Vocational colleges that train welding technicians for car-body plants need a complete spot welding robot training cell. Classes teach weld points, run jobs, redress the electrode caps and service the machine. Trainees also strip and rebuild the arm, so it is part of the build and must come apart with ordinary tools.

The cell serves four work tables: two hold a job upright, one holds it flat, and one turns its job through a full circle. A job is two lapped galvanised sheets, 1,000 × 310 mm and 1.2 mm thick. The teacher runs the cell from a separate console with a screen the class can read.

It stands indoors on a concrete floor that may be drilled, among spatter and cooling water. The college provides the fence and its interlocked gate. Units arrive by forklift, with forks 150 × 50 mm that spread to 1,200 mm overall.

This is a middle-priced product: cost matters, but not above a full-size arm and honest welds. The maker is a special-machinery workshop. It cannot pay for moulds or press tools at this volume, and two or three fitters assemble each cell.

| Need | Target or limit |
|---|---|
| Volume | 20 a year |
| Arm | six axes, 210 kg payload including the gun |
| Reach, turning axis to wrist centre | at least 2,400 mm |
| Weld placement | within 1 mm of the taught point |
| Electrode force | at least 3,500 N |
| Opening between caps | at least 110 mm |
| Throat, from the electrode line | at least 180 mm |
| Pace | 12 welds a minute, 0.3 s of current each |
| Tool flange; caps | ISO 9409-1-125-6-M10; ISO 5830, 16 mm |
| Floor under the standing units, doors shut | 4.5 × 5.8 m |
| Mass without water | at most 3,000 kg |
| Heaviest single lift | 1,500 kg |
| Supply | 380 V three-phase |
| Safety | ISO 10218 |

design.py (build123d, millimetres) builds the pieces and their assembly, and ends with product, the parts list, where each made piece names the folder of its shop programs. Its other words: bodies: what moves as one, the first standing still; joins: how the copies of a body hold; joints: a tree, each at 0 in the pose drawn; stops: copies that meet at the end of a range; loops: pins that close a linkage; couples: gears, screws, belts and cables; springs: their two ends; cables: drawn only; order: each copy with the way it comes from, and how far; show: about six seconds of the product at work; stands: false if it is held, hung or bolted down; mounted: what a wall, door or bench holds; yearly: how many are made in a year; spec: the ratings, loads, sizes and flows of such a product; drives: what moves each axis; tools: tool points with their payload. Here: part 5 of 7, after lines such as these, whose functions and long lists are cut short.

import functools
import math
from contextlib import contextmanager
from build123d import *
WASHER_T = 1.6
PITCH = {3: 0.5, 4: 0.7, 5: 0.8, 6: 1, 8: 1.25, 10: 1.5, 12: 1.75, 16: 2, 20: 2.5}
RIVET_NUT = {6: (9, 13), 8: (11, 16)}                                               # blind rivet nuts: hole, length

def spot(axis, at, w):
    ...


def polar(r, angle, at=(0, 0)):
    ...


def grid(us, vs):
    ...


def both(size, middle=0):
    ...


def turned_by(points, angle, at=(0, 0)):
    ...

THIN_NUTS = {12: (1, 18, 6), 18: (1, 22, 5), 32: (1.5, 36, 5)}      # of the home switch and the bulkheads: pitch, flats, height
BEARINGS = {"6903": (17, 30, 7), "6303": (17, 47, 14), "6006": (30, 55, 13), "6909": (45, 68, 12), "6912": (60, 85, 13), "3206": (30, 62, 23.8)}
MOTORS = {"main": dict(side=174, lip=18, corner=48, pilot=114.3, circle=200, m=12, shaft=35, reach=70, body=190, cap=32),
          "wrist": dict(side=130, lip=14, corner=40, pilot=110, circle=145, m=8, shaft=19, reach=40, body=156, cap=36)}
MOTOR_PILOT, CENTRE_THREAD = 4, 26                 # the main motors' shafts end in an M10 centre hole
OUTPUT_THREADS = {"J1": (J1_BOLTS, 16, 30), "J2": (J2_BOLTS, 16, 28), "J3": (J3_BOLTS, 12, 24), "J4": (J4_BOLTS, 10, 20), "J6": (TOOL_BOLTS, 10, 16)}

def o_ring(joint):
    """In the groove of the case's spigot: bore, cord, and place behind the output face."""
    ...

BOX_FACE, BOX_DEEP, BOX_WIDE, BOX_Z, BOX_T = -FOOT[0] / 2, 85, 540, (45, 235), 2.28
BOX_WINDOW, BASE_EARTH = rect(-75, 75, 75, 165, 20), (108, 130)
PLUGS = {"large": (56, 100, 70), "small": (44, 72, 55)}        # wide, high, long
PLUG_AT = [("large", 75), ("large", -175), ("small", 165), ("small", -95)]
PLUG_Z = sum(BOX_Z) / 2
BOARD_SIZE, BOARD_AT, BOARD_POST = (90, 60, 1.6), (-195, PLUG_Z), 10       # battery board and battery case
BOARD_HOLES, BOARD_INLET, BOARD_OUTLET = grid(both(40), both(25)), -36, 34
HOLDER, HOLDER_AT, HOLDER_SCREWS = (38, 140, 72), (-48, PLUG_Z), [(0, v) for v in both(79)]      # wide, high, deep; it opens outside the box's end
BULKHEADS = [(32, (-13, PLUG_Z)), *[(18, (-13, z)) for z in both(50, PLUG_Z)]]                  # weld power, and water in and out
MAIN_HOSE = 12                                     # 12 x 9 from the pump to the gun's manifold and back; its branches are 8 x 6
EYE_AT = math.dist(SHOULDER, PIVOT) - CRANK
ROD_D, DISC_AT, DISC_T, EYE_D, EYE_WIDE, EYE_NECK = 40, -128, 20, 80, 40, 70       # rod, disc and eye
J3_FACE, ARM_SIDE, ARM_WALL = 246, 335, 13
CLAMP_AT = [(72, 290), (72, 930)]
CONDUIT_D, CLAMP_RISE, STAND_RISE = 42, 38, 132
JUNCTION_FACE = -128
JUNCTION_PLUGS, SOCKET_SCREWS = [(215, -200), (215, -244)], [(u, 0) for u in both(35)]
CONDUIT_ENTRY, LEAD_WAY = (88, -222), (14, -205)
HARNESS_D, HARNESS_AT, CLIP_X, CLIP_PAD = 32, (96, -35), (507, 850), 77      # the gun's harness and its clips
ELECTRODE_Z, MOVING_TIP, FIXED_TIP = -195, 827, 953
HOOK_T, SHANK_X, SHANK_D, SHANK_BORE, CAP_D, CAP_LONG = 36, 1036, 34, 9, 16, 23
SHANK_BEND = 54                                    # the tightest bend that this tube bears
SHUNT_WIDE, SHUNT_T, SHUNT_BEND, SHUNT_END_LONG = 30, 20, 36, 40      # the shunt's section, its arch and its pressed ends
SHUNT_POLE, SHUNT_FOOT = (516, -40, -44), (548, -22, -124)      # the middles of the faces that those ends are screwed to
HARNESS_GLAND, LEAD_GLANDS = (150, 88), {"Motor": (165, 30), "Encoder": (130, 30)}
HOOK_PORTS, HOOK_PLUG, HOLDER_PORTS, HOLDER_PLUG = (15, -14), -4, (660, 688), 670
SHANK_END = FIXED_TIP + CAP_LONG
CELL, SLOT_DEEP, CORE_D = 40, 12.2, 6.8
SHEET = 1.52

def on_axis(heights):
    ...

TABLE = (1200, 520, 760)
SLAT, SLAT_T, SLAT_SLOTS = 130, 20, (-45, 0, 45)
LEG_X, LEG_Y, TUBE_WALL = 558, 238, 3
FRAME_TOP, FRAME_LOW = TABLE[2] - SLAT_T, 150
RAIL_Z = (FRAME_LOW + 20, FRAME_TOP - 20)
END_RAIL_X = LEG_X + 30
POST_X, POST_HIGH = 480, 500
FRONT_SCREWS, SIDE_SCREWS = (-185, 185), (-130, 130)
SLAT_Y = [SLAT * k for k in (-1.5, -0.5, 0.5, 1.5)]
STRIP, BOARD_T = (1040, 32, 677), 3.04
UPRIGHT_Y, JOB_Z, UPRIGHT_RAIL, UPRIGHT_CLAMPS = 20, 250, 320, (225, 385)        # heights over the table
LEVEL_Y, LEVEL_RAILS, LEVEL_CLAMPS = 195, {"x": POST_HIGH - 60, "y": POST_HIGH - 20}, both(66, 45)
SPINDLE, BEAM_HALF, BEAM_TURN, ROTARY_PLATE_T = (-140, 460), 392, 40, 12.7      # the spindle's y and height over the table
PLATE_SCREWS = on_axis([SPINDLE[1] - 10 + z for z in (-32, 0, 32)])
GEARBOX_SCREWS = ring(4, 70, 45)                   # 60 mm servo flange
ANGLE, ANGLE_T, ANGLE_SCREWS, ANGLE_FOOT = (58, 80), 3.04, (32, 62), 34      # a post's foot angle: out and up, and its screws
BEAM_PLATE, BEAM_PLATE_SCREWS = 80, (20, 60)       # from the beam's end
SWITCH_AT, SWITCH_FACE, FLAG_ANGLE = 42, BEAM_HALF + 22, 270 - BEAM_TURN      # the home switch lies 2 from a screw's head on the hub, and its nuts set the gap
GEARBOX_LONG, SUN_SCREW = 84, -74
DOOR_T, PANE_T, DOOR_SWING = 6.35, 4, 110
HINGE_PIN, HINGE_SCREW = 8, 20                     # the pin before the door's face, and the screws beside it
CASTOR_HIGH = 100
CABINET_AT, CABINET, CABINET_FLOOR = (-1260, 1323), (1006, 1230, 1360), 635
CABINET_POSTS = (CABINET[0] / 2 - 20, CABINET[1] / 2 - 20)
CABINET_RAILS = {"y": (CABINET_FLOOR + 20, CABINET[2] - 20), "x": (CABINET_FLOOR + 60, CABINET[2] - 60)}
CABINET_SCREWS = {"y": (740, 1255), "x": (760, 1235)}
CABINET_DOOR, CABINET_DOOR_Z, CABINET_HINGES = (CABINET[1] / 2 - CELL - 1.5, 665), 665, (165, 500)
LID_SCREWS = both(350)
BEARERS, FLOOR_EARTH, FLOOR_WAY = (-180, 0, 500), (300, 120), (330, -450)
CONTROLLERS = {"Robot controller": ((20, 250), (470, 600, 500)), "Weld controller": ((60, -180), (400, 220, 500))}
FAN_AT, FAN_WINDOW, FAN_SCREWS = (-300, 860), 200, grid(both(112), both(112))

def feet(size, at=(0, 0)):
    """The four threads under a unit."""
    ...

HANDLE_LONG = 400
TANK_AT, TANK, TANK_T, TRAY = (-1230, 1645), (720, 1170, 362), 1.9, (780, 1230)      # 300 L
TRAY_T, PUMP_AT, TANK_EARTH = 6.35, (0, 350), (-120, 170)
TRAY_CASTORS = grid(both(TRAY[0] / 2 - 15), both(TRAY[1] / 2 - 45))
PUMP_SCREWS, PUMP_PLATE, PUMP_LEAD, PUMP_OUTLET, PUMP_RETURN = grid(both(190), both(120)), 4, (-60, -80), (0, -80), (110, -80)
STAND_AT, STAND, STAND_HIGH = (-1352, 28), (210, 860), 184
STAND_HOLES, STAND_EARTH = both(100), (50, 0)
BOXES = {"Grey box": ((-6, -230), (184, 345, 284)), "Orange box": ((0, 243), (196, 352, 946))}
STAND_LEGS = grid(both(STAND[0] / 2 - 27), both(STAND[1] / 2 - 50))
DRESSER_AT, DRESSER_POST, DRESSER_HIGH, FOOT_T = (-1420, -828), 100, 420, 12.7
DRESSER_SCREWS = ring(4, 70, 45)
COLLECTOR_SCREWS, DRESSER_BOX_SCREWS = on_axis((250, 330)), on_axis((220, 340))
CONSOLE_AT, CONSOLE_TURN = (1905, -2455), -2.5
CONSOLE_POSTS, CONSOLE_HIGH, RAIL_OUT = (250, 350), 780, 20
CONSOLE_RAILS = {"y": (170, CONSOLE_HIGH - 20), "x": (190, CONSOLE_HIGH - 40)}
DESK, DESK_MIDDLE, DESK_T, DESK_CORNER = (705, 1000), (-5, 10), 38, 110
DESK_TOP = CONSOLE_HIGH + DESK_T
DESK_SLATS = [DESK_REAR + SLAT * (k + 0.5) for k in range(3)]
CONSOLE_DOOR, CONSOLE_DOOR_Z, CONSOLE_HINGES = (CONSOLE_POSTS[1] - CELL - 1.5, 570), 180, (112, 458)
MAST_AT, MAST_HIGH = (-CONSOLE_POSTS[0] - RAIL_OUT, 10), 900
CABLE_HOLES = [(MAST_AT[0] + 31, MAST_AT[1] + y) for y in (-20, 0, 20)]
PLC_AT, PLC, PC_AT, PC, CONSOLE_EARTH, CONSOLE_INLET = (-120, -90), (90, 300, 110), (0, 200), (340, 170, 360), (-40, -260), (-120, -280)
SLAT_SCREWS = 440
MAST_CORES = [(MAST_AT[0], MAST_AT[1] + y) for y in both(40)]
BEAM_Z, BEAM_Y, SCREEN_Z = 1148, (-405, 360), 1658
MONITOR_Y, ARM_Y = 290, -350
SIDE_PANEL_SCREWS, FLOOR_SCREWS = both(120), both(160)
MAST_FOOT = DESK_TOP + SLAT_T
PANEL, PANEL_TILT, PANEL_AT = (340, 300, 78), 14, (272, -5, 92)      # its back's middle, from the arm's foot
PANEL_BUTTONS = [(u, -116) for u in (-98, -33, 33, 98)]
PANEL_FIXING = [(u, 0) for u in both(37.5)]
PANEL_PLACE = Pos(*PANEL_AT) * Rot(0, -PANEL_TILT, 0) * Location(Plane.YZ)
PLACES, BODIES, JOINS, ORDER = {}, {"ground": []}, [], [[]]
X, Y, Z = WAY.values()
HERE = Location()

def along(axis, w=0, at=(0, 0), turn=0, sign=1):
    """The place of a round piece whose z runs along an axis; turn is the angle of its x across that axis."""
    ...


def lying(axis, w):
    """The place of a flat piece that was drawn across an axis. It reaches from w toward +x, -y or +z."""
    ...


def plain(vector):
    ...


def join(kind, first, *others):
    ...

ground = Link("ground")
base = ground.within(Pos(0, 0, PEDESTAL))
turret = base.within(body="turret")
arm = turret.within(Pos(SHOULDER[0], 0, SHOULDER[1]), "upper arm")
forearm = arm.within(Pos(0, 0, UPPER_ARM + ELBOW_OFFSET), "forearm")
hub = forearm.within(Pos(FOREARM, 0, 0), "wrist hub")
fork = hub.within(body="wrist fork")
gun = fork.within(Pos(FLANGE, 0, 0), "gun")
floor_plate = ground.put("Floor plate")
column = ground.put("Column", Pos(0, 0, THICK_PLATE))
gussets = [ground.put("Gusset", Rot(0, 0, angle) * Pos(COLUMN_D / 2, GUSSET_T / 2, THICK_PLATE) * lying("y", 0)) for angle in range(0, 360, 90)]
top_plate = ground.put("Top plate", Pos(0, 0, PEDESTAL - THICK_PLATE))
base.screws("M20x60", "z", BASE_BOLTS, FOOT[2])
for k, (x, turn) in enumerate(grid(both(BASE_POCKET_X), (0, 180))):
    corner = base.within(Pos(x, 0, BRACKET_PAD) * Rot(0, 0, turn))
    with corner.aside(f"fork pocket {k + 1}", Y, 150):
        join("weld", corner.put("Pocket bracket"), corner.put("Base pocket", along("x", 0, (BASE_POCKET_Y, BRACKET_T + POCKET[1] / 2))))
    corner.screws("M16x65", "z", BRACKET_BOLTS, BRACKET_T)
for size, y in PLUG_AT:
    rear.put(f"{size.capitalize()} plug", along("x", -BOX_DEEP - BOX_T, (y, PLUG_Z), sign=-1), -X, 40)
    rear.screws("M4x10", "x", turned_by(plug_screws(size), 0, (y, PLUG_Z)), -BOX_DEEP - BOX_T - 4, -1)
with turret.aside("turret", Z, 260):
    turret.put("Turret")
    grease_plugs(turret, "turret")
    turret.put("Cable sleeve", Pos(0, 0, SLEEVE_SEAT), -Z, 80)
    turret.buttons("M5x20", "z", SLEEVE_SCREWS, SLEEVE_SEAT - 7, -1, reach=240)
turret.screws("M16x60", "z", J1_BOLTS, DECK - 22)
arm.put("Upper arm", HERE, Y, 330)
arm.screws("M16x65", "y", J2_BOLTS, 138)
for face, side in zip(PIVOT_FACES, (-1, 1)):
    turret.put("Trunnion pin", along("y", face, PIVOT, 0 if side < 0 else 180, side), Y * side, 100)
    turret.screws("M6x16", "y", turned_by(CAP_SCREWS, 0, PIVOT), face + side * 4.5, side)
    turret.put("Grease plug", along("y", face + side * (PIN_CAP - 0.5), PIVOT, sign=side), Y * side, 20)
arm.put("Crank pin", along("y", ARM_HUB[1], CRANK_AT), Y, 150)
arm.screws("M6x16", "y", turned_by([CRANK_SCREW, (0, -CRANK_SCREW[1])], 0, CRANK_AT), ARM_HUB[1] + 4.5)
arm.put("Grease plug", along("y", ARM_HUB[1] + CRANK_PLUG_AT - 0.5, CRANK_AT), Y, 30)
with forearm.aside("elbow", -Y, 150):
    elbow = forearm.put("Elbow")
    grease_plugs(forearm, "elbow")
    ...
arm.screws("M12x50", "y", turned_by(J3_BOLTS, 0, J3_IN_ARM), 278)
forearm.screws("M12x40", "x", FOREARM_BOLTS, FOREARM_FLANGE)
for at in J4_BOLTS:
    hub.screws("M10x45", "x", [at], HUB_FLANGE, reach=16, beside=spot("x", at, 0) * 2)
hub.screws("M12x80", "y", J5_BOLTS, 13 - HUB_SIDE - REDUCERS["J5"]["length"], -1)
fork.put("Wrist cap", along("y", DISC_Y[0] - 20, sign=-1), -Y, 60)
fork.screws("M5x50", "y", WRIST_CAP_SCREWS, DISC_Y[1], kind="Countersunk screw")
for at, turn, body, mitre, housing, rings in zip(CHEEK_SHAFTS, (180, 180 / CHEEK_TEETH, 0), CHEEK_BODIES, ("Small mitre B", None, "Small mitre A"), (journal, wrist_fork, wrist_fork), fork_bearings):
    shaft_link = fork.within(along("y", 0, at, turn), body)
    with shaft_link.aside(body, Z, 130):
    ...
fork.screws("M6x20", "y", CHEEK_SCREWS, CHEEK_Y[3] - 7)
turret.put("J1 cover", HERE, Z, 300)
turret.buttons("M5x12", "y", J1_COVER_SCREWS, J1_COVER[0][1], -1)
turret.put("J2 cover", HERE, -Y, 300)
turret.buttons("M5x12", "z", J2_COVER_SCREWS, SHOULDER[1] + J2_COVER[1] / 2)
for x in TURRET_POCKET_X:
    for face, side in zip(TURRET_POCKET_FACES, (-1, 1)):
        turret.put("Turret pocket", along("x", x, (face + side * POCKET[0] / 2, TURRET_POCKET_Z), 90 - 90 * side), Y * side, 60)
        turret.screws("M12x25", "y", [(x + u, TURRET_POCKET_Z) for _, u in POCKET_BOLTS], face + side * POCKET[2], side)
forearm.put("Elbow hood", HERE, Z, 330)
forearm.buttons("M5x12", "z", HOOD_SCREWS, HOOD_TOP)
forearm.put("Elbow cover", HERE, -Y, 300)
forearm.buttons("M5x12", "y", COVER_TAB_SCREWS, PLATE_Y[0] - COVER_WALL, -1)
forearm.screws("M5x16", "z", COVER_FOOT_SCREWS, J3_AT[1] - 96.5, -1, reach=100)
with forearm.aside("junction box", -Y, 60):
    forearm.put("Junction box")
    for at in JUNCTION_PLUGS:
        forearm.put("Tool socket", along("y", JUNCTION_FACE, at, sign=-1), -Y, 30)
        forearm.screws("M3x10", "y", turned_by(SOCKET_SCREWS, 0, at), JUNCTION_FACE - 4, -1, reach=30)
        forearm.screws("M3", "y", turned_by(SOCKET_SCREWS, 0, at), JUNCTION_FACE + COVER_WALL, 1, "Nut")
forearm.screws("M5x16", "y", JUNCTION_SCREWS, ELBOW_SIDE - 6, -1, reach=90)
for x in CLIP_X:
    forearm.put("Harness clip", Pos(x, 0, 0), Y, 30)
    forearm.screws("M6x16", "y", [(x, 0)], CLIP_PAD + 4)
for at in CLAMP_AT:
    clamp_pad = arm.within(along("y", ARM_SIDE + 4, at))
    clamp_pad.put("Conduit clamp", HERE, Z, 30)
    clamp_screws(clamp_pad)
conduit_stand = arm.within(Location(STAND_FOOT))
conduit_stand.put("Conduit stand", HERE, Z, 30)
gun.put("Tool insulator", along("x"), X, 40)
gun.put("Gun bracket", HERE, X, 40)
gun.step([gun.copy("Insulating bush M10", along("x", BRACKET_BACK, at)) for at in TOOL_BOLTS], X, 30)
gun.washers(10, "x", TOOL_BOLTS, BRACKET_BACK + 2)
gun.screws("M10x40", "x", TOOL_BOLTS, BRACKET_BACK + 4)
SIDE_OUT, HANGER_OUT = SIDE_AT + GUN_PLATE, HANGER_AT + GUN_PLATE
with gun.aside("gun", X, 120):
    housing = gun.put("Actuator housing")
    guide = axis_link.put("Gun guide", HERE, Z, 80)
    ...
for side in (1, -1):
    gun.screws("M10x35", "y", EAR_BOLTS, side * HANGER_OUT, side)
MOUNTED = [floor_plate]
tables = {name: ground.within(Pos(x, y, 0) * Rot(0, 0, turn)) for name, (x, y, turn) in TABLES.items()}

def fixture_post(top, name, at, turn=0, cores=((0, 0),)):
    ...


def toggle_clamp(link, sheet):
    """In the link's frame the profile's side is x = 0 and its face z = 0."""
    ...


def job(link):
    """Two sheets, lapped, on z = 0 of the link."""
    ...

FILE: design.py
for name, table in tables.items():
    with table.aside(f"{name} table", Z, 200):
        legs = {at: table.put("Table leg", Pos(*at, 0)) for at in grid(both(LEG_X), both(LEG_Y))}
        threads = []
        for z in RAIL_Z:
            for side in (1, -1):
                if side < 0 or z > FRAME_TOP / 2:      # the robot's side is open below
                    rail = table.put("Table rail", along("x", 0, (side * LEG_Y, z), 90 - 90 * side), Y * side, 60)
                    join("weld", rail, *[leg for (_, y), leg in legs.items() if y * side > 0])
                    threads += [("y", grid(FRONT_SCREWS, [z]), -LEG_Y - 20, -1, rail)] * (side < 0)
                rail = table.put("Table end rail", Location(Plane((side * END_RAIL_X, 0, z), x_dir=X * side, z_dir=-Y * side)), X * side, 30)
                join("weld", rail, *[leg for (x, _), leg in legs.items() if x * side > 0])
                threads += [("x", grid(SIDE_SCREWS, [z]), side * (END_RAIL_X + 10), side, rail)] + [("z", grid([side * END_RAIL_X], SLAT_Y), FRAME_TOP, 1, rail)] * (z > FRAME_TOP / 2)
        for where in threads:
            table.rivet_nuts(6, *where)
        slats = [table.put("Table slat", along("x", 0, (y, FRAME_TOP)), Z, 30) for y in SLAT_Y]
        table.screws("M6x20", "z", grid(both(END_RAIL_X), SLAT_Y), FRAME_TOP + 6)
        top = table.within(Pos(0, 0, TABLE[2]))
        if name in ("near", "far"):
            fixture_post(top, "Upright post", (-POST_X, UPRIGHT_Y))
            fixture_post(top, "Upright post", (POST_X, UPRIGHT_Y))
            top.put("Fixture rail", along("x", CELL / 2 - POST_X, (UPRIGHT_Y, UPRIGHT_RAIL)), Y, 60)
            for side in (1, -1):
                top.screws("M8x45", "x", [(UPRIGHT_Y, UPRIGHT_RAIL)], side * (POST_X + 20 - SLOT_DEEP), side)
            face = top.within(Pos(0, UPRIGHT_Y - 20, JOB_Z) * lying("y", 0))
            sheet = job(face)
            for side, z in grid((1, -1), UPRIGHT_CLAMPS):
                toggle_clamp(face.within(Pos(side * (POST_X + 20), z - JOB_Z, 0) * Rot(0, 0, 90 - 90 * side)), sheet)
        if name == "level":
            for at in grid(both(POST_X), both(LEVEL_Y)):
                fixture_post(top, "Corner post", at)
            for side in (1, -1):
                top.put("Fixture rail", along("x", CELL / 2 - POST_X, (side * LEVEL_Y, LEVEL_RAILS["x"])), Z, 100)
                top.put("Fixture cross rail", along("y", CELL / 2 - LEVEL_Y, (side * POST_X, LEVEL_RAILS["y"])), Z, 60)
            for side in (1, -1):
                top.screws("M8x45", "x", [(y, LEVEL_RAILS["x"]) for y in both(LEVEL_Y)], side * (POST_X + 20 - SLOT_DEEP), side)
                top.screws("M8x45", "y", [(x, LEVEL_RAILS["y"]) for x in both(POST_X)], side * (LEVEL_Y + 20 - SLOT_DEEP), side)
            face = top.within(Pos(0, 0, POST_HIGH))
            sheet = job(face)
            for side, y in grid((1, -1), LEVEL_CLAMPS):
                toggle_clamp(face.within(Pos(side * (POST_X + 20), y, 0) * Rot(0, 0, 90 - 90 * side)), sheet)
        if name == "rotary":
            plate_x = POST_X - 20
            spindle = top.within(along("x", 0, SPINDLE, BEAM_TURN), "job beam")
            top.grommets(9, "z", [(x, SLAT_Y[1]) for x in both(POST_X)], -SLAT_T, -1, slats[1])
            for side in (1, -1):
                middle_x = side * (POST_X + 20)
                top.step([top.copy("Slot nut", Pos(*at, -4)) for at in grid(both(CELL + ANGLE_FOOT, middle_x), both(20))], X * side, 200)
                fixture_post(top, "Rotary post", (middle_x, 0), 90 + 90 * side, [(20, y) for y in both(20)])
                for way in (1, -1):
                    foot = top.within(Location(Plane((middle_x + way * CELL, 0, 0), x_dir=X * way, z_dir=-Y * way)))
                    foot.put("Post angle", HERE, X, 20)
                    foot.screws("M6x16", "x", [(y, 0) for y in ANGLE_SCREWS], ANGLE_T)
                    foot.screws("M6x16", "y", [(ANGLE_FOOT, z) for z in both(20)], ANGLE_T)
            with top.aside("spindle", -Y, 200):
                spindle.put("Job beam", Pos(0, 0, -BEAM_HALF))
                hubs, ends = [], [spindle.within(Pos(0, 0, BEAM_HALF)), spindle.within(Pos(0, 0, -BEAM_HALF) * Rot(180, 0, 0) * Rot(0, 0, 90))]
                for side, end in zip((1, -1), ends):
                    hubs.append(end.put("Beam hub", HERE, Z, 30))
                    end.screws("M8x30", "z", [(20, 20), (-20, -20)], 12)
                    if side > 0:
                        end.screws("M8x10", "z", [polar(SWITCH_AT, FLAG_ANGLE)], 12)
                    for angle in range(0, 360, 90):
                        face = end.within(Rot(0, 0, angle) * Location(Plane((CELL, 0, 0), x_dir=-Y, z_dir=X)))
                        face.put("Beam plate", HERE, Z, 20)
                        face.buttons("M6x16", "z", on_axis(BEAM_PLATE_SCREWS), 3.04)
                axle = spindle.put("Stub axle", Pos(0, 0, plate_x - ROTARY_PLATE_T - 52), Z, 70)
                with top.aside("tail bearing", X, 40):
                    bearing_plate = top.put("Bearing plate", lying("x", plate_x - ROTARY_PLATE_T))
                    tail = top.bearing("6903", along("x", plate_x - ROTARY_PLATE_T, SPINDLE), "job beam", -X)
                    under = (SPINDLE[0], SPINDLE[1] - SWITCH_AT)
                    top.put("Home switch", along("x", SWITCH_FACE, under), X, 70)
                    for x, way in ((plate_x, 1), (plate_x - ROTARY_PLATE_T, -1)):
                        top.put("Thin nut M12x1", along("x", x, under, sign=way), X * way, 45)
                join("press", bearing_plate, tail[0])
                join("press", axle, hubs[0], tail[1])
                drive = top.within(along("x", -plate_x, SPINDLE))
                with top.aside("table drive", -X, 70):
                    top.put("Drive plate", lying("x", -plate_x))
                    planetary = drive.step([drive.copy("Planetary case"), drive.copy("Planetary output", Rot(0, 0, BEAM_TURN - 90), "job beam"), drive.copy("Planetary input", HERE, "table rotor")], -Z, 80)
                    drive.screws("M5x25", "z", GEARBOX_SCREWS, ROTARY_PLATE_T)
                    table_motor = drive.step([drive.copy("Table motor", Pos(0, 0, -GEARBOX_LONG)), drive.copy("Table rotor", Pos(0, 0, -GEARBOX_LONG), "table rotor")], -Z, 50)
                    drive.screws("M5x20", "z", GEARBOX_SCREWS, -GEARBOX_LONG - 8, -1)
                    drive.within(body="table rotor").set_screw(5, 6, 14, SUN_SCREW, 40)
                join("press", hubs[1], planetary[1])
                for end in ends:
                    end.set_screw(6, 8, 17, 28)
            for side in (1, -1):
                top.screws("M8x30", "x", PLATE_SCREWS, side * (plate_x - ROTARY_PLATE_T), -side)
        for side in (1, -1):
            table.put("Table side", lying("x", side * (END_RAIL_X + 10) - SHEET * (side < 0)), X * side, 20)
            table.buttons("M6x16", "x", grid(SIDE_SCREWS, RAIL_Z), side * (END_RAIL_X + 10 + SHEET), side)
        table.put("Table front", lying("y", -LEG_Y - 20), -Y, 20)
        poster = table.put("Poster board", lying("y", -LEG_Y - 20 - SHEET), -Y, 20)
        table.buttons("M6x16", "y", grid(FRONT_SCREWS, RAIL_Z), -LEG_Y - 20 - SHEET - BOARD_T, -1)
        join("glue", poster, table.put("Front strip", lying("y", -LEG_Y - 20 - SHEET - BOARD_T), -Y, 20))      # foam tape
    MOUNTED += legs.values()
tables["rotary"].put("Table plug", Pos(60 - POST_X, SLAT_Y[1], 0), Y, 400)

# ---------------------------------------------------------------- cabinet, tank, stand and dresser
DOORS, STOPS = [], []


def doors(link, title, face, half, foot, size, hinges, screw):
    """A pair of doors on the face x = face; their pins stand at y = half to each side."""
    for side in (-1, 1):
        body = f"{title.lower()} door {'left' if side < 0 else 'right'}"
        frame = link.within(Location(Plane((face, side * half, foot + size[1] * (side > 0)), x_dir=-Y * side, z_dir=X)))
        door = frame.within(body=body)
        with frame.aside(body, Z, 80):
            leaf = door.put(f"{title} door")
            join("glue", leaf, door.put(f"{title} pane", Pos(0, 0, DOOR_T), Z, 20))
            if title == "Cabinet":
                door.put("Door handle", Pos(size[0] - 18, size[1] / 2, DOOR_T), Z, 30)
                door.buttons("M6x16", "z", [(size[0] - 18, y) for y in both(HANDLE_LONG / 2, size[1] / 2)], 0, -1)
            for y in hinges:
                leaves = frame.step([frame.copy("Hinge frame leaf", Pos(0, y, 0)), door.copy("Hinge door leaf", Pos(0, y, 0))], Z, 30)
            door.screws("M5x12", "z", [(HINGE_SCREW, y + dy) for y in hinges for dy in both(14)], DOOR_T + 6)
        frame.screws(screw, "z", [(-HINGE_SCREW, y + dy) for y in hinges for dy in both(14)], DOOR_T + 6)
        DOORS.append({"name": body, "type": "hinge", "on": "ground", "moves": body, "at": frame.point(0, hinges[0], DOOR_T + HINGE_PIN), "axis": frame.way(-Y), "range": [0, DOOR_SWING], "holds_by": leaves})
        STOPS.append({"joint": body, "at": DOOR_SWING, "between": leaves})


cabinet = ground.within(Pos(*CABINET_AT, 0))
post_x, post_y = CABINET_POSTS
with cabinet.aside("cabinet", Z, 100):
    for at in grid(both(post_x), both(post_y)):
        cabinet.put("Cabinet post", Pos(*at, CASTOR_HIGH))
        MOUNTED.append(cabinet.put("Castor", Pos(*at, 0), -Z, 30))
    for side in (1, -1):
        for z in CABINET_RAILS["y"]:
            cabinet.put("Cabinet long rail" if z > CABINET_RAILS["y"][0] else "Cabinet floor rail", along("y", 20 - post_y, (side * post_x, z)), X * side, 60)
        for z in CABINET_RAILS["x"]:
            cabinet.put("Cabinet short rail", along("x", 20 - post_x, (side * post_y, z)), Y * side, 60)
    bearers = grid(BEARERS, CABINET_RAILS["y"][:1])
    cabinet.step([cabinet.copy("Cabinet short rail", along("x", 20 - post_x, at)) for at in bearers], Z, 60)
    for side in (1, -1):
        cabinet.screws("M8x45", "y", grid(both(post_x), CABINET_RAILS["y"]), side * (post_y + 20 - SLOT_DEEP), side)
        cabinet.screws("M8x45", "x", grid(both(post_y), CABINET_RAILS["x"]) + bearers, side * (post_x + 20 - SLOT_DEEP), side)
    shelf_z = CABINET_FLOOR + CELL + 3.04
    with cabinet.aside("cabinet floor", [Z * 8, X * 1050]):
        shelf = cabinet.put("Cabinet floor", Pos(0, 0, shelf_z - 3.04))
        cabinet.clinch_nuts(6, "z", [FLOOR_EARTH], shelf_z - 3.04, -1, shelf)
    cabinet.buttons("M5x35", "z", grid(both(post_x), LID_SCREWS), shelf_z)
    cabinet.grommets(110, "z", [FLOOR_WAY], shelf_z, 1, shelf)
    cabinet.earth_stud("z", FLOOR_EARTH, shelf_z)
    for name, (at, size) in CONTROLLERS.items():
        cabinet.put(name, Pos(*at, shelf_z), Z, 720)
        cabinet.screws("M8x16", "z", feet(size, at), shelf_z - 3.04, -1)
    for side in (1, -1):
        cabinet.put("Cabinet side", lying("y", side * (post_y + 20) + SHEET * (side > 0)), Y * side, 20)
        cabinet.buttons("M5x35", "y", grid(both(post_x), CABINET_SCREWS["y"]), side * (post_y + 20 + SHEET), side)
    back_x = -post_x - 20 - SHEET
    with cabinet.aside("cabinet back", -X, 110):
        cabinet.clinch_nuts(5, "x", turned_by(FAN_SCREWS, 0, FAN_AT), back_x + SHEET, 1, cabinet.put("Cabinet back", lying("x", back_x)))
        cabinet.put("Filter fan", along("x", back_x, FAN_AT, sign=-1), -X, 110)
        cabinet.screws("M5x10", "x", turned_by(FAN_SCREWS, 0, FAN_AT), back_x - 6, -1)
    cabinet.buttons("M5x35", "x", grid(both(post_y), CABINET_SCREWS["x"]), back_x, -1)
    cabinet.put("Cabinet lid", Pos(0, 0, CABINET[2]), Z, 20)
    cabinet.buttons("M5x35", "z", grid(both(post_x), LID_SCREWS), CABINET[2] + SHEET)
    doors(cabinet, "Cabinet", post_x + 20, post_y - 20, CABINET_DOOR_Z, CABINET_DOOR, CABINET_HINGES, "M5x40")

tank = ground.within(Pos(*TANK_AT, 0))
tank_floor = CASTOR_HIGH + TRAY_T
tank_top = tank_floor + TANK[2] + 3.04
with tank.aside("tank", Y, 1000):
    tray = tank.put("Tray", Pos(0, 0, CASTOR_HIGH))
    MOUNTED += [tank.put("Castor", Pos(*at, 0), -Z, 30) for at in TRAY_CASTORS]
    tank.screws("M8", "z", TRAY_CASTORS, tank_floor, 1, "Nut")
    with tank.aside("tank shell", Z, 50):
        trough = tank.put("Tank trough", Pos(0, 0, tank_floor) * lying("y", 0))
        tank_ends = [tank.put("Tank end", Pos(0, 0, tank_floor) * lying("y", side * TANK[1] / 2 + TANK_T * (side > 0)), Y * side, 20) for side in (1, -1)]
        with tank.aside("tank lid", Z, 20):
            tank_lid = tank.put("Tank lid", Pos(0, 0, tank_top - 3.04))
            tank.clinch_nuts(6, "z", [*turned_by(PUMP_SCREWS, 0, PUMP_AT), TANK_EARTH], tank_top - 3.04, -1, tank_lid)
        join("weld", trough, *tank_ends, tank_lid)     # TIG
    join("rests", trough, tray)
    tank.put("Pump", Pos(*PUMP_AT, tank_top), Z, 350)
    tank.screws("M6x12", "z", turned_by(PUMP_SCREWS, 0, PUMP_AT), tank_top + PUMP_PLATE)
    tank.earth_stud("z", TANK_EARTH, tank_top)

stand = ground.within(Pos(*STAND_AT, 0))
stand_legs = [stand.put("Stand leg", Pos(*at, 0)) for at in STAND_LEGS]
stand_top = stand.put("Stand top", Pos(0, 0, STAND_HIGH) * lying("y", 0))
join("weld", stand_top, *stand_legs)
stand.clinch_nuts(6, "z", [STAND_EARTH], STAND_HIGH - 3.04, -1, stand_top)
stand.grommets(16, "z", [(0, y) for y in STAND_HOLES], STAND_HIGH - 3.04, -1, stand_top)
stand.earth_stud("z", STAND_EARTH, STAND_HIGH)
for name, (at, size) in BOXES.items():
    stand.put(name, Pos(*at, STAND_HIGH))
    stand.screws("M8x16", "z", feet(size, at), STAND_HIGH - 3.04, -1)
MOUNTED += stand_legs

dresser = ground.within(Pos(*DRESSER_AT, 0))
dresser_foot, dresser_post = dresser.put("Dresser foot"), dresser.put("Dresser post")
join("weld", dresser_foot, dresser_post, *[dresser.put("Dresser gusset", Rot(0, 0, angle) * Pos(DRESSER_POST / 2, 3.175, FOOT_T) * lying("y", 0)) for angle in range(0, 360, 90)])
join("weld", dresser_post, dresser.put("Dresser cap", Pos(0, 0, DRESSER_HIGH - FOOT_T)))
dresser.step([dresser.copy(name, Pos(0, 0, DRESSER_HIGH)) for name in ("Dresser head", "Dresser motor")], Z, 50)
for x, y in DRESSER_SCREWS:
    dresser.screws("M8x25", "z", [(x, y)], DRESSER_HIGH + 14, beside=Y * 10 * y)
dresser.rivet_nuts(8, "y", COLLECTOR_SCREWS, -DRESSER_POST / 2, -1, dresser_post)
dresser.rivet_nuts(8, "x", DRESSER_BOX_SCREWS, -DRESSER_POST / 2, -1, dresser_post)
dresser.put("Chip collector", HERE, -Y, 40)
dresser.screws("M8x25", "y", COLLECTOR_SCREWS, -DRESSER_POST / 2 - 6, -1)
dresser.put("Dresser box", HERE, -X, 40)
dresser.screws("M8x20", "x", DRESSER_BOX_SCREWS, -DRESSER_POST / 2 - 4, -1)
MOUNTED.append(dresser_foot)

# ---------------------------------------------------------------- console
console = ground.within(Pos(*CONSOLE_AT, 0) * Rot(0, 0, CONSOLE_TURN))
post_x, post_y = CONSOLE_POSTS

with console.aside("console", Z, 100):
    for sx, sy in grid((1, -1), (1, -1)):
        console.put("Console post left" if sx == sy else "Console post right", Pos(sx * post_x, sy * post_y, CASTOR_HIGH) * Rot(0, 0, 90 - 90 * sx))
        MOUNTED.append(console.put("Castor", Pos(sx * post_x, sy * post_y, 0) * Rot(0, 0, 270), -Z, 30))
    for side in (1, -1):
        for z in CONSOLE_RAILS["y"]:
            console.put("Mast rail" if side < 0 and z > CONSOLE_HIGH / 2 else "Console long rail", along("y", CELL - post_y, (side * (post_x + RAIL_OUT), z)), X * side, 80)
        for z in CONSOLE_RAILS["x"]:
            console.put("Console short rail", along("x", CELL - post_x, (side * (post_y + RAIL_OUT), z)), Y * side, 80)
    for side in (1, -1):
        console.screws("M8x25", "y", grid(both(post_x + RAIL_OUT), CONSOLE_RAILS["y"]), side * (post_y - 33), side, reach=85)
        console.screws("M8x25", "x", grid(both(post_y + RAIL_OUT), CONSOLE_RAILS["x"]), side * (post_x - 33), side, reach=85)
    floor_z = CONSOLE_RAILS["x"][0] + CELL / 2
    with console.aside("console floor", [Z * 8, Y * 850]):
        console_floor = console.put("Console floor", Pos(0, 0, floor_z))
        console.clinch_nuts(6, "z", [CONSOLE_EARTH], floor_z, -1, console_floor)
    console.buttons("M5x35", "z", grid(FLOOR_SCREWS, both(post_y + RAIL_OUT)), floor_z + 3.04)
    console.grommets(16, "z", [CONSOLE_INLET], floor_z, -1, console_floor)
    console.earth_stud("z", CONSOLE_EARTH, floor_z + 3.04)
    join("rests", console.put("PC", Pos(*PC_AT, floor_z + 3.04), Z, 620), console_floor)
    console.put("PLC", Pos(*PLC_AT, floor_z + 3.04), Z, 620)
    console.screws("M5x12", "z", feet(PLC, PLC_AT), floor_z, -1)
    for side in (1, -1):
        face = side * (post_y + RAIL_OUT + 20)
        console.put("Console side", lying("y", face + SHEET * (side > 0)), Y * side, 30)
        console.buttons("M5x35", "y", grid(SIDE_PANEL_SCREWS, CONSOLE_RAILS["x"]), face + side * SHEET, side)
    doors(console, "Console", post_x + CELL, post_y - CELL, CONSOLE_DOOR_Z, CONSOLE_DOOR, CONSOLE_HINGES, "M5x20")
    desk = console.put("Desk", Pos(0, 0, CONSOLE_HIGH), Z, 30)
    console.screws("M8x45", "z", grid(both(post_x), both(post_y)), DESK_TOP - 10)
    desk_board = console.put("Desk board", Pos(0, 0, DESK_TOP), Z, 30)
    join("glue", desk, desk_board)
    mast_slat, *_ = [console.put(name, Pos(x, DESK_MIDDLE[1], DESK_TOP) * lying("y", 0), Z, 30) for name, x in zip(("Mast slat", "Desk slat", "Desk slat"), DESK_SLATS)]
    slat_bolts = grid(DESK_SLATS, both(SLAT_SCREWS, DESK_MIDDLE[1]))
    console.screws("M6x55", "z", slat_bolts, DESK_TOP + 6, reach=20)
    console.washers(6, "z", slat_bolts, CONSOLE_HIGH, -1)
    console.screws("M6", "z", slat_bolts, CONSOLE_HIGH - WASHER_T, -1, "Nut")
    console.grommets(11, "z", CABLE_HOLES, MAST_FOOT, 1, mast_slat)
    console.put("Mast", Pos(*MAST_AT, MAST_FOOT), Z, 30)
    console.screws("M8x100", "z", MAST_CORES, CONSOLE_HIGH - CELL + SLOT_DEEP, -1, reach=25, beside=-X * 200)
    console.put("Console back", lying("x", -post_x - RAIL_OUT - 20 - SHEET), -X, 30)
    console.buttons("M5x35", "x", grid(SIDE_PANEL_SCREWS, CONSOLE_RAILS["y"]), -post_x - RAIL_OUT - 20 - SHEET, -1)
    mast_face = MAST_AT[0] + 20
    console.put("Screen beam", along("y", BEAM_Y[0], (mast_face + 20, BEAM_Z)), X, 30)
    console.screws("M6x55", "x", [(y, BEAM_Z + 20) for y in both(40, MAST_AT[1])], MAST_AT[0] - 20 + SLOT_DEEP, -1)
    for title, face, at, boss, spacing in (("Large", mast_face, (MAST_AT[1], SCREEN_Z), 6, 80), ("Small", mast_face + CELL, (MONITOR_Y, BEAM_Z + 20), 4, 75)):
        screen = console.within(along("x", face, at))
        screen.step([screen.copy(f"{title} screen"), screen.copy(f"{title} screen glass", Pos(0, 0, boss + 22))], Z, 30)
        screen.screws("M6x40", "z", [(u, 0) for u in both(spacing / 2)], SLOT_DEEP - CELL, -1)
    support = console.within(Pos(mast_face + CELL, ARM_Y, BEAM_Z))
    support.put("Panel arm", HERE, X, 30)
    support.screws("M6x40", "x", [(y, -20) for y in both(25)], 8)
    panel = support.within(PANEL_PLACE)
    buttons = [panel.copy(name, Pos(*at, PANEL[2])) for name, at in zip(("Reset button", "Selector switch", "Stop button", "Start button"), PANEL_BUTTONS)]
    operator_panel, touch_screen, *_ = panel.step([panel.copy("Operator panel"), panel.copy("Touch screen", Pos(0, 20, PANEL[2] - 2)), *buttons], Z, 30)
    join("glue", operator_panel, touch_screen)
    panel.screws("M6x16", "z", PANEL_FIXING, -5, -1)
    join("rests", console.put("Keyboard", Pos(235, -185, MAST_FOOT), Z, 30), desk_board)
    join("rests", console.put("Teach pendant", Pos(190, 270, MAST_FOOT), Z, 30), desk_board)


# ================================================================ cables and hoses
# Supplies, all from the cabinet:
#   380 V three-phase, 22 A    six-axis amplifier: J1 to J3 at 35 A peak, J4 to J6 at 20 A peak, over the large plugs
#                              gun amplifier, 20 A peak, over the arm's conduit and the gun's harness; table amplifier, 5 A peak, over the table's plug
#   500 V 1 kHz, 180 A, 10%    weld inverter to the transformer, over the arm's conduit and the gun's harness
#   90 V DC, 3 A               brake output of the stop board: a pair in each motor's power lead
#   5 V DC, 2.5 A              encoders, over the small plugs; 6 V from the battery case and its board keeps their counts
#   24 V DC, 5 A               PLC, operator panel, home switch, flow switch and the transformer's thermostat
#   230 V, 8 A                 from the grey box: cabinet fan, pump, PC, screens and the PLC's supply
# Each controller has its own breaker. An earth core runs in every power lead, and each metal frame has a stud of its own.
# Water: pump, weld inverter, the base's unions, the arm's conduit and the gun's manifold, which feeds hook, holder and transformer side by side.
# Two channels from each stop button, from the fence's gate in automatic running, and from the pendant's enabling switch while teaching, open the stop board's contactors: drives and weld inverter lose their supply, and the brakes close.
CABLES = []


def cable(d, *runs, finish="black rubber"):
    """Each run is a link and points in its frame. The cable passes each point heading from the one before to the one after."""
    stops = [(link.body, Vector(link.point(*at))) for link, *points in runs for at in points]
    unit = [(b - a).normalized() for (_, a), (_, b) in zip(stops, stops[1:])]
    CABLES.append({"d": d, "finish": finish, "through": [[body, plain(at), plain((m + n).normalized())] for (body, at), m, n in zip(stops, unit[:1] + unit, unit + unit[-1:])]})


PANEL_X = BOX_FACE - BOX_DEEP - BOX_T
for size, y in PLUG_AT:
    mouth = PANEL_X - PLUGS[size][2] - 22
    cable(22 if size == "large" else 16, (base, (mouth, y, PLUG_Z), (mouth - 130, y, PLUG_Z)))

# The arm's conduit: through J1, under the balancer, up the arm and into the elbow.
# Between its stand and the elbow it makes a loop beside the forearm, which gives J3 its whole range
EARTH, HOSE = "#8fbf26 plastic", "white plastic"
CONDUIT_FROM, CONDUIT_Y = (BOX_FACE + 10, 35, 118), ARM_SIDE + 4 + CLAMP_RISE
cable(20, (base, (PANEL_X, PLUG_AT[0][1], PLUG_Z), (PANEL_X + 45, 62, 132), CONDUIT_FROM))
cable(11, (base, (PANEL_X, PLUG_AT[2][1], PLUG_Z), (PANEL_X + 32, 140, 134), (PANEL_X + 52, 85, 108), (BOX_FACE + 10, 42, 108)))
for d, (y, z) in BULKHEADS:
    cable(16 if d > 20 else MAIN_HOSE, (base, (PANEL_X + 12, y, z), (PANEL_X + 45, y + 10, (3 * z + 118) / 4), (BOX_FACE + 10, 30, 118 + (z - PLUG_Z) / 5)), finish="black rubber" if d > 20 else HOSE)
cable(4, (base, (PANEL_X, PLUG_AT[0][1], PLUG_Z + 20), (PANEL_X + 40, 88, 155), (BOX_FACE - 16, BASE_EARTH[0] - 3, BASE_EARTH[1] + 10), (BOX_FACE - BOX_T - 4, BASE_EARTH[0], BASE_EARTH[1] + 5)), finish=EARTH)
(low_x, low_z), (high_x, high_z) = CLAMP_AT
cable(CONDUIT_D, (base, CONDUIT_FROM, (-230, 25, 92), (-105, 10, 18), (-20, 0, 70), (0, 0, 150)),
      (turret, (0, 0, 320), (28, 42, 408), (95, 145, 428), (180, 265, 425), (255, 365, 475), (325, 394, 640)),
      (arm, (low_x - 10, 388, 140), (low_x, CONDUIT_Y, low_z - 20), (low_x, CONDUIT_Y - 1, low_z + 25), (low_x, 328, 440), (low_x, 282, 580), (high_x, 328, 720), (high_x, CONDUIT_Y - 1, high_z - 25), (high_x, CONDUIT_Y + 1, high_z + 25), (150, 404, 1140)),
      (conduit_stand, (0, 95, STAND_RISE - 28), (0, 24, STAND_RISE), (0, -24, STAND_RISE)),
      (forearm, (262, 182, -26), (345, 155, -15), (430, 157, -10), (510, 163, -14), (585, 175, -43), (615, 200, -113), (585, 225, -183), (515, 235, -212), (445, 215, -220), (395, 162, -222), (345, 108, -222),
       (285, CONDUIT_ENTRY[0] + 2, CONDUIT_ENTRY[1]), (222, CONDUIT_ENTRY[0] - 4, CONDUIT_ENTRY[1])))

# J1 and J2: a power lead and an encoder lead each, beside the conduit
for d, plug, lane, (x, y), run in (
        (12, 1, -55, (-24, -26), [(-52, -42, 408), (-105, -66, 414), (-142, -98, 462), (-158, -135, 565), (-140, -150, 618), (-104, -150, 625)]),
        (7, 3, -42, (-36, -8), [(-58, -26, 420), (-108, -50, 424), (-150, -78, 470), (-152, -88, 600), (-122, -112, 660), (-77, -130, 662)]),
        (12, 1, -28, (24, -26), [(52, -42, 410), (104, -58, 428), (124, -66, 490), (135, -80, 585), (168, -104, 660), (206, -145, 668), (213, -237, 668)]),
        (7, 3, -14, (36, -8), [(58, -26, 420), (100, -42, 446), (112, -52, 500), (122, -80, 600), (160, -102, 684), (208, -145, 692), (212, -255, 694), (236, -288, 690)])):
    start = PLUG_AT[plug][1]
    cable(d, (base, (PANEL_X, start, PLUG_Z + x / 2), (PANEL_X + 32, start * 0.85, 134 + x / 2), (PANEL_X + 58, lane - 22, 122), (BOX_FACE + 10, lane, 112), (-235, lane, 92), (-120, lane, 22 - x / 2), (x - 16, y - 6, 60 - x / 2), (x, y, 140)), (turret, (x, y, 350), *run))

# J3 to J6: from the conduit's end in the elbow's box
for y, power, encoder in (
        (-1, [(108, -26, -168), (82, -58, -152), (70, -110, -150), (48, -146, -134), (14, -150, -129)], [(104, -28, -171), (84, -58, -165), (78, -115, -164), (73, -165, -165), (58, -186, -171)]),
        (10, [(110, 10, -150), (88, 8, -96), (55, 6, -71), (21, 6, -68)], [(101, 10, -156), (75, 8, -112), (10, 5, -100), (-22, 6, -90), (-38, -12, -82)]),
        (21, [(110, 21, -150), (72, 21, -104), (-8, 17, -98), (-44, 5, -55), (-47, 3, 0), (-42, 4, 46), (-7, 6, 68)], [(101, 21, -156), (68, 21, -115), (-15, 14, -108), (-52, -4, -55), (-53, -7, 0), (-44, -17, 53)]),
        (32, [(110, 32, -150), (88, 40, -100), (55, 60, -77), (21, 66, -74)], [(101, 32, -156), (72, 35, -114), (5, 42, -98), (-34, 55, -58)])):
    for d, dz, run in ((9, 0, power), (6, -10, encoder)):
        cable(d, (forearm, (222, 72 + y / 2, -217 + dz), (192, 26 + y, -212 + dz), (160, y, -208 + dz), (126 + dz / 2, y, -200 + dz), *run))

for (x, z), lane in zip(JUNCTION_PLUGS, (12, -6)):
    cable(6, (forearm, (222, 80 + lane / 2, -234), (204, 48 + lane, -256), (x + lane, -30, -244), (x, -80, z - 4), (x, JUNCTION_FACE + 10, z)))

# The gun's harness leaves the conduit at the elbow: weld power, motor, encoder and water
# Its loop beside the gun lets J4 and J6 together make one turn each way
cable(HARNESS_D, (forearm, (285, CONDUIT_ENTRY[0] + 2, -214), (325, 94, -160), (365, 96, -78), *[(x + dx, *HARNESS_AT) for x in CLIP_X for dx in (-60, 0, 40)], (990, 130, -46)), (hub, (-110, 205, -75)), (fork, (90, 230, -100)),
      (gun, (30, 240, -115), (170, 245, -122), (270, 245, -118), (345, 242, -85), (375, 238, -12), (345, 232, 60), (270, 220, 90), (190, 180, 90), (154, 115, HARNESS_GLAND[1]), (HARNESS_GLAND[0], 54, HARNESS_GLAND[1])))
cable(9, (gun, (*LEAD_GLANDS["Motor"], 14), (165, 31, -16), (162, 42, -70), (152, 74, -140), (146, 76, -230), (143, 50, -266), (142, 14, -270)))
cable(6, (gun, (*LEAD_GLANDS["Encoder"], 14), (129, 30, -14), (116, 28, -70), (102, 22, -141)))
# The shunt arches up behind the side plate, and its long leg swings with the electrode
# It is a pack of half-hard copper foils 0.1 thick, which are bonded only in its two ends
head_x, head_z, foot_y, foot_z = SHUNT_POLE[0] + SHUNT_T / 2, SHUNT_POLE[2] + SHUNT_END_LONG / 2, SHUNT_FOOT[1] - SHUNT_WIDE / 2, SHUNT_FOOT[2] + SHUNT_T / 2
cable(28, (gun, (head_x, SHUNT_POLE[1], head_z), *[(x, -39, z) for x, z in (polar(SHUNT_BEND, angle, (head_x + SHUNT_BEND, head_z + 14)) for angle in (180, 135, 90, 45, 10))]),
      (electrode, (SHUNT_FOOT[0], foot_y, foot_z + 10), (SHUNT_FOOT[0], foot_y, foot_z)), finish="copper")      # laminated, drawn round
WATER_Y = SIDE_OUT + 92
for z in (44, 10):                                   # supply and return
    cable(MAIN_HOSE, (gun, (539, WATER_Y, z), (532, WATER_Y + 35, z), (495, WATER_Y + 66, z), (430, 238, z - 10), (372, 238, z - 30)), finish=HOSE)
for z, port in zip((44, 10), HOOK_PORTS):
    cable(8, (gun, (569, WATER_Y, z), (595, WATER_Y + 24, z), (700, 125, z + 8), (820, 44, z + 22), (975, 68, port + 26), (SHANK_X - 8, 62, port + 3), (SHANK_X, HOOK_T / 2 + 6, port)), finish=HOSE)
for x, wide, inlet in ((569, 0, (40, 10)), (539, 14, (48, -12))):      # to the transformer and back
    cable(8, (gun, (x, WATER_Y, -24), (x + 28, WATER_Y + 24 + wide, -28), (636 + wide, 120, -28 - wide), (606 + wide, 56, -18 - wide), (550, inlet[0] + 2, inlet[1] - 6), (500, *inlet)), finish=HOSE)
for x, port in zip((539, 569), HOLDER_PORTS):
    cable(8, (gun, (x, WATER_Y, -58), (x - 8, WATER_Y + 38, -76), (x - 26, WATER_Y + 55, -150)), (electrode, (port - 105, 195, -220), (port - 25, 120, -215), (port - 2, 70, -198), (port, 32, ELECTRODE_Z)), finish=HOSE)
bend_at = (SHANK_X - SHANK_BEND, ELECTRODE_Z + SHANK_BEND)
cable(4, (gun, (SHANK_X, 0, HOOK_PLUG + 8), (SHANK_X, 0, bend_at[1] + 12), *[(x, 0, z) for x, z in (polar(SHANK_BEND, -angle, bend_at) for angle in range(0, 91, 15))], (SHANK_END - 7, 0, ELECTRODE_Z)), finish=HOSE)
cable(4, (electrode, (HOLDER_PLUG, 0, ELECTRODE_Z), (MOVING_TIP - CAP_LONG + 7, 0, ELECTRODE_Z)), finish=HOSE)

# back-up cells to their board, and on to the encoders' plug
BOARD_X = BOX_FACE - BOX_T - BOARD_POST - BOARD_SIZE[2]
for dz, finish in ((-2.5, "red plastic"), (2.5, "black plastic")):
    cable(2, (base, (BOX_FACE + HOLDER_AT[0], BOX_WIDE / 2 + BOX_T - HOLDER[2], 200 + dz), (BOX_FACE - 34, 130, 205 + dz), (BOX_FACE - 30, -120, 205 + dz), (BOX_FACE - 32, -205, 194 + dz), (BOARD_X - 18, BOARD_AT[0] + BOARD_INLET, PLUG_Z + 14 + dz),
             (BOARD_X, BOARD_AT[0] + BOARD_INLET, PLUG_Z + dz / 2)), finish=finish)
cable(5, (base, (BOARD_X, BOARD_AT[0] + BOARD_OUTLET, PLUG_Z), (BOARD_X - 24, BOARD_AT[0] + 42, PLUG_Z + 14), (PANEL_X + 22, -108, PLUG_Z + 20), (PANEL_X, PLUG_AT[3][1], PLUG_Z + 20)))


def earth_lead(link, stud, z, unit):
    """From a unit's case to the stud on the sheet at z."""
    (x, y), (u, v, w) = stud, unit
    cable(4, (link, unit, ((u + x) / 2, (v + y) / 2, w - 2), (x, y, z + WASHER_T + 6)), finish=EARTH)


# in the cabinet, to the pump and under the stand; the runs along the floor between the units are laid on site
for d, (x, y), lane in ((22, (255, 20), 350), (26, (260, -180), 308)):
    cable(d, (cabinet, (x, y, shelf_z + 70), (lane - 8, y - 45, shelf_z + 66), (lane, -350, shelf_z + 70), (lane, -440, shelf_z + 36), (lane, -450, shelf_z - 20)))
cable(8, (cabinet, (255, 20, shelf_z + 380), (300, -10, shelf_z + 370), (304, -140, shelf_z + 370), (260, -180, shelf_z + 380)))
cable(7, (cabinet, (-215, 40, shelf_z + 180), (-300, 0, shelf_z + 170), (-370, -200, FAN_AT[1]), (back_x + 90, FAN_AT[0] + 50, FAN_AT[1])))
hatch = tank.within(Pos(*PUMP_AT, tank_top))
cable(10, (hatch, (*PUMP_LEAD, 20), (PUMP_LEAD[0], PUMP_LEAD[1] - 30, 75)),
      (cabinet, (20, 420, 596), (270, -370, 600), (328, -476, 640), (334, -478, shelf_z + 60), (300, -400, shelf_z + 150), (296, -40, shelf_z + 160), (255, 20, shelf_z + 160)))
cable(MAIN_HOSE, (hatch, (*PUMP_OUTLET, 20), (PUMP_OUTLET[0], PUMP_OUTLET[1] - 30, 70)), (cabinet, (80, 420, 580), (290, -330, 585), (330, -420, 640), (330, -418, shelf_z + 70), (305, -320, shelf_z + 125), (260, -260, shelf_z + 130)), finish=HOSE)
cable(MAIN_HOSE, (cabinet, (260, -260, shelf_z + 200), (320, -330, shelf_z + 195), (356, -470, shelf_z + 100), (356, -474, shelf_z - 20)), finish=HOSE)
cable(10, (stand, (0, STAND_HOLES[0], STAND_HIGH), (0, STAND_HOLES[0] + 6, STAND_HIGH - 18), (0, -55, STAND_HIGH - 34), (0, 55, STAND_HIGH - 34), (0, STAND_HOLES[1] - 6, STAND_HIGH - 18), (0, STAND_HOLES[1], STAND_HIGH)))
earth_lead(cabinet, FLOOR_EARTH, shelf_z, (255, FLOOR_EARTH[1], shelf_z + 30))
earth_lead(stand, STAND_EARTH, STAND_HIGH, (STAND_EARTH[0], 67, STAND_HIGH + 30))
earth_lead(tank, TANK_EARTH, tank_top, (PUMP_LEAD[0], PUMP_AT[1] + PUMP_LEAD[1] - 10, tank_top + 18))
earth_lead(console, CONSOLE_EARTH, floor_z + 3.04, (-75, -220, floor_z + 30))

# rotary table, dresser and operator panel
rotary = tables["rotary"].within(Pos(0, 0, TABLE[2]))
cable(7, (rotary, (-590, SPINDLE[0] + 30, SPINDLE[1]), (-575, -75, 435), (-510, -52, 370), (-POST_X, -52, 200), (-POST_X, SLAT_Y[1], 30), (-POST_X, SLAT_Y[1], -60), (-POST_X - 30, SLAT_Y[1], -670), (15 - POST_X, SLAT_Y[1], 17 - TABLE[2])))
cable(4, (rotary, (SWITCH_FACE + 60, SPINDLE[0], SPINDLE[1] - SWITCH_AT), (POST_X + 22, -120, 408), (POST_X + 10, -52, 340), (POST_X, -50, 200), (POST_X, SLAT_Y[1], 30), (POST_X, SLAT_Y[1], -40), (430, SLAT_Y[1], -90), (330, SLAT_Y[1], -100), (-240, SLAT_Y[1], -100), (-320, SLAT_Y[1], -180), (-335, SLAT_Y[1], -680), (105 - POST_X, SLAT_Y[1], 17 - TABLE[2])))
cable(36, (dresser, (-50, -200, 392), (-42, -196, 490), (50, -150, 570), (165, -105, 630), (222, -66, 730), (228, -30, DRESSER_HIGH + 404)), finish="#f2efd8 plastic")
(hole_x, hole_y), *screen_holes = CABLE_HOLES
cable(8, (console, (-120, 0, floor_z + 113), (-190, hole_y, 520), (hole_x, hole_y, CONSOLE_HIGH - 60), (hole_x, hole_y, MAST_FOOT + 30), (hole_x - 2, -16, BEAM_Z - 95), (hole_x + 8, -80, BEAM_Z - 47), (hole_x + 14, ARM_Y + 90, BEAM_Z - 47)),
      (support, (50, 34, -20), (140, 24, 40)), (panel, (28, -50, -34), (28, -55, 0)))
for at, run in zip(screen_holes, ([(-238, 20, 980), (-240, 85, 1050), (-262, 100, 1110), (-264, 100, 1400), (mast_face + 6, 100, 1470)], [(-236, 60, 990), (-228, 190, 1060), (mast_face + CELL + 4, 240, 1066)])):
    cable(8, (console, (-170, at[1] + 150, 480), (-215, at[1] + 90, 530), (*at, CONSOLE_HIGH - 120), (*at, CONSOLE_HIGH - 50), (*at, MAST_FOOT + 40), *run))
cable(10, (console, (*CONSOLE_INLET, floor_z - 60), (*CONSOLE_INLET, floor_z + 20), (PLC_AT[0], CONSOLE_INLET[1] + 12, floor_z + 55), (PLC_AT[0], PLC_AT[1] - PLC[1] / 2, floor_z + 70)))
cable(8, (console, (PLC_AT[0], PLC_AT[1] + PLC[1] / 2, floor_z + 60), (PLC_AT[0], PC_AT[1] - PC[1] / 2, floor_z + 60)))


# ================================================================ what the pieces are
YELLOW, BLACK, DARK, BLUE, GREY, ALLOY = "#f5df1e paint", "#1c1c1c paint", "#333333 paint", "#33507f paint", "#9a9a98 paint", "aluminium"
GUN_GREY, STEEL = "#b4b2b0 paint", "mild steel S235"
MADE = [  # material, finish, pieces
    ("ductile iron", BLACK, "Base"),
    ("ductile iron", YELLOW, "Turret, Upper arm, Elbow, Balancer can"),
    ("aluminium A356", YELLOW, "Forearm, Wrist hub, Wrist fork"),
    ("aluminium 6061-T6", YELLOW, "Cheek cover, Wrist cap"),
    ("PA12", YELLOW, "J1 cover, J2 cover, Elbow cover, Elbow hood, Junction box, Conduit clamp, Conduit stand"),
    (STEEL, BLACK, "Floor plate, Column, Gusset, Top plate, Pocket bracket, Base pocket, Turret pocket, Connector box, Box end, Battery end, Connector panel"),
    (STEEL, YELLOW, "Can plug"),
    ("steel C45", YELLOW, "Balancer lid"),
    ("steel C45", "blackened steel", "Spring disc, Rod eye, Bevel cartridge, Wrist journal, Beam hub, Cable sleeve"),
    ("alloy steel 42CrMo4", "blackened steel", "Trunnion pin, Crank pin"),
    ("alloy steel 42CrMo4", "steel", "Balancer rod, Push rod, Cross shaft, Idler shaft"),
    ("steel C45", "steel", "Outer shaft, Middle shaft, Inner shaft, Stub axle, Gear spacer"),
    ("case-hardening steel 16MnCr5", "steel", "Centre gear, J1 pinion, J4 pinion, J5 pinion, J6 pinion, J4 wheel, J5 wheel, J6 wheel, Cheek gear"),
    ("spring steel", "blackened steel", "Balancer spring"),
    ("phosphor bronze", "bronze", "Rod guide, Pivot bush, Gun guide"),
    ("FR4", "green plastic", "Battery board"),
    ("phenolic laminate", "#222222 plastic", "Tool insulator, Hanger spacer, Rod insulator"),
    ("aluminium 7075-T6", GUN_GREY, "Gun bracket, Hanger plate, Side plate, Top tie, Low tie, Hook cheek, Hook"),
    ("aluminium 6061-T6", "#262626 paint", "Actuator housing"),
    ("aluminium 6061-T6", ALLOY, "Motor adaptor, Bearing sleeve, Drive plate, Bearing plate, Cabinet door, Console door, Front strip"),
    ("copper", "copper", "Bent shank, Straight shank, Electrode holder"),
    ("copper", "copper", "Shunt bar, Bus bar"),
    (STEEL, DARK, "Table leg, Table rail, Table end rail"),
    ("steel DC01", DARK, "Table side, Table front, Console floor, Cabinet lid, Cabinet floor, Cabinet side, Cabinet back"),
    ("steel DC01", BLUE, "Console side, Console back"),
    ("galvanised steel DX51D", "zinc steel", "Job sheet"),
    (STEEL, "zinc steel", "Post angle, Beam plate"),
    ("aluminium 6063-T6", ALLOY, "Table slat, Upright post, Corner post, Fixture rail, Fixture cross rail, Rotary post, Job beam, Cabinet post, Cabinet long rail, Cabinet floor rail, Cabinet short rail, "
                                 "Console post left, Console post right, Console long rail, Console short rail, Mast rail, Desk slat, Mast slat, Mast, Screen beam"),
    ("acrylic", "#3a3a38 plastic", "Cabinet pane, Console pane"),
    ("aluminium 6061-T6", BLUE, "Poster board"),
    ("stainless steel 304", "#c8c8c8 paint", "Tank trough, Tank end, Tank lid"),
    (STEEL, "#c4c4c4 paint", "Tray, Stand top, Stand leg"),
    (STEEL, GREY, "Dresser foot, Dresser post, Dresser gusset, Dresser cap"),
    ("MDF", BLUE, "Desk"),
    ("MDF", "white paint", "Desk board")]


def tapped_holes(axis, places, m, a, b, male=False, pitch=None):
    return [{"male": male, "d": m, "pitch": pitch or PITCH[m], "from": plain(spot(axis, at, a)), "to": plain(spot(axis, at, b))} for at in places]


def floor_threads(size, m):
    return tapped_holes("z", feet(size), m, 0, 2 * m + 2)


def bought(name, finish, grams, threads=(), material="steel"):
    return {"bought": name, "finish": finish, "grams": grams, "material": material, **({"threads": list(threads)} if threads else {})}


PIECES = {name: {"folder": name.lower().replace(" ", "_"), "material": material, "finish": finish} for material, finish, names in MADE for name in names.split(", ")}
PIECES["Balancer rod"]["threads"] = tapped_holes("z", [(0, 0)], 20, DISC_AT - 22, DISC_AT + 6, True) + tapped_holes("z", [(0, 0)], 20, EYE_AT - EYE_NECK + 32, EYE_AT - EYE_NECK + 5, True)
PIECES["Rod eye"]["threads"] = tapped_holes("x", [(0, 0)], 20, 6 - EYE_NECK, 36 - EYE_NECK)
STANDARDS = {"Screw": "ISO4762", "Button screw": "ISO7380", "Countersunk screw": "ISO10642", "Set screw": "ISO4026", "Nut": "ISO4032", "Washer": "ISO7089", "Dowel": "ISO2338",
             "Thin nut": "ISO4035", "Clinch nut": "CLINCH", "O-ring": "ORING"}

for name in PLACES:
    kind, _, size = name.rpartition(" ")
    if kind in STANDARDS:
        PIECES[name] = {"bought": f"{STANDARDS[kind]} {size}", "finish": {"Screw": "blackened steel", "O-ring": "black rubber"}.get(kind, "zinc steel")}
    elif kind == "Rivet nut":
        m = int(size[1:])
        PIECES[name] = bought(f"blind rivet nut {size} with a flush head", "zinc steel", m - 3, tapped_holes("z", [(0, 0)], m, m + 2 - RIVET_NUT[m][1], -RIVET_NUT[m][1]))
    elif kind == "Bulkhead nut":
        d = int(size[1:])
        pitch, _, high = THIN_NUTS[d]
        PIECES[name] = bought(f"lock nut {size} x {pitch}", "chrome", 7 if d < 20 else 13, tapped_holes("z", [(0, 0)], d, 0, high, pitch=pitch), "brass")
    elif kind == "Grommet":
        PIECES[name] = bought(f"push-in grommet for a {size} mm hole", "black rubber", round(0.15 * int(size)), material="rubber EPDM")
    elif kind == "Shim":
        PIECES[name] = bought(f"shim ring DIN 988 {size}", "steel", 3 if size < "2" else 11)
    elif name.startswith("Key "):
        PIECES[name] = bought(f"parallel key DIN 6885 {name.split()[1]}", "steel", 4 if "8x5" in name else 1.7)
for number, (bore, d, wide) in BEARINGS.items():
    for ring_name, share in (("outer", 0.7), ("inner", 0.3)):
        PIECES[f"Bearing {number} {ring_name} ring"] = bought(f"{'double-row angular contact' if number == '3206' else 'deep groove'} ball bearing {number}-2RS, {bore} x {d} x {wide}", "steel", round(share * 0.004 * wide * (d * d - bore * bore)))
for size, rating, kg in (("Main", "5.5 kW 40 N m 4000 rpm, 174 flange", 29), ("Wrist", "2.5 kW 12 N m 4000 rpm, 130 flange", 11)):
    for part, finish, share in (("stator", BLACK, 0.6), ("rotor", "steel", 0.27), ("brake", "steel", 0.11), ("encoder", "#d81e1e plastic", 0.02)):
        PIECES[f"{size} {part}"] = bought(f"AC servomotor {rating}, with 90 V holding brake and absolute encoder", finish, round(1000 * kg * share))
PIECES["Main rotor"]["threads"] = tapped_holes("z", [(0, 0)], 10, MOTORS["main"]["reach"], MOTORS["main"]["reach"] - CENTRE_THREAD)
RATIOS = {"J1": 35, "J2": 209, "J3": 191, "J4": 51, "J5": 53, "J6": 57}
REDUCER_PARTS = ("reducer case", "reducer carrier", "input gear", "cycloid disc", "main bearing", "lip seal")
for joint, (torque, *kilograms) in {"J1": (4900, 24, 70, 6.7, 16, 3.7, 0.58), "J2": (7000, 14, 32, 2.3, 8.2, 1.7, 0.26), "J3": (4900, 12, 23, 3.1, 5.8, 1.3, 0.2),
                                    "J4": (1470, 6.9, 7.4, 0.86, 1.2, 0.43, 0.06), "J5": (1470, 4.6, 4.8, 0.66, 1.4, 0.38, 0.06), "J6": (780, 3.6, 4, 0.13, 0.58, 0.21, 0.02)}.items():
    title = f"{'hollow ' * (joint in ('J1', 'J4'))}cycloidal reducer {torque} N m, {RATIOS[joint]}:1"
    threads = tapped_holes("z", *OUTPUT_THREADS[joint][:2], 0, -OUTPUT_THREADS[joint][2]) if joint in OUTPUT_THREADS else ()
    for part, kg in zip(REDUCER_PARTS, kilograms):
        finish = {"reducer": "blackened steel", "lip": "black rubber"}.get(part.split()[0], "steel")
        PIECES[f"{joint} {part}"] = bought(title, finish, round(1000 * kg), threads if part == "reducer carrier" else (), "rubber NBR" if part == "lip seal" else "steel")
    bore, cord, _ = o_ring(joint)
    PIECES[f"{joint} O-ring"] = bought(title, "black rubber", round(0.003 * bore * cord ** 2, 1), material="rubber NBR")
TABLE_MOTOR, GEARBOX = "AC servomotor 200 W 0.64 N m 3000 rpm with 90 V holding brake and encoder, 60 flange", "planetary gearbox 20:1, 60 flange"
OPERATOR_PANEL = "operator panel 24 V with touch screen, start, reset, selector and two-channel emergency stop"
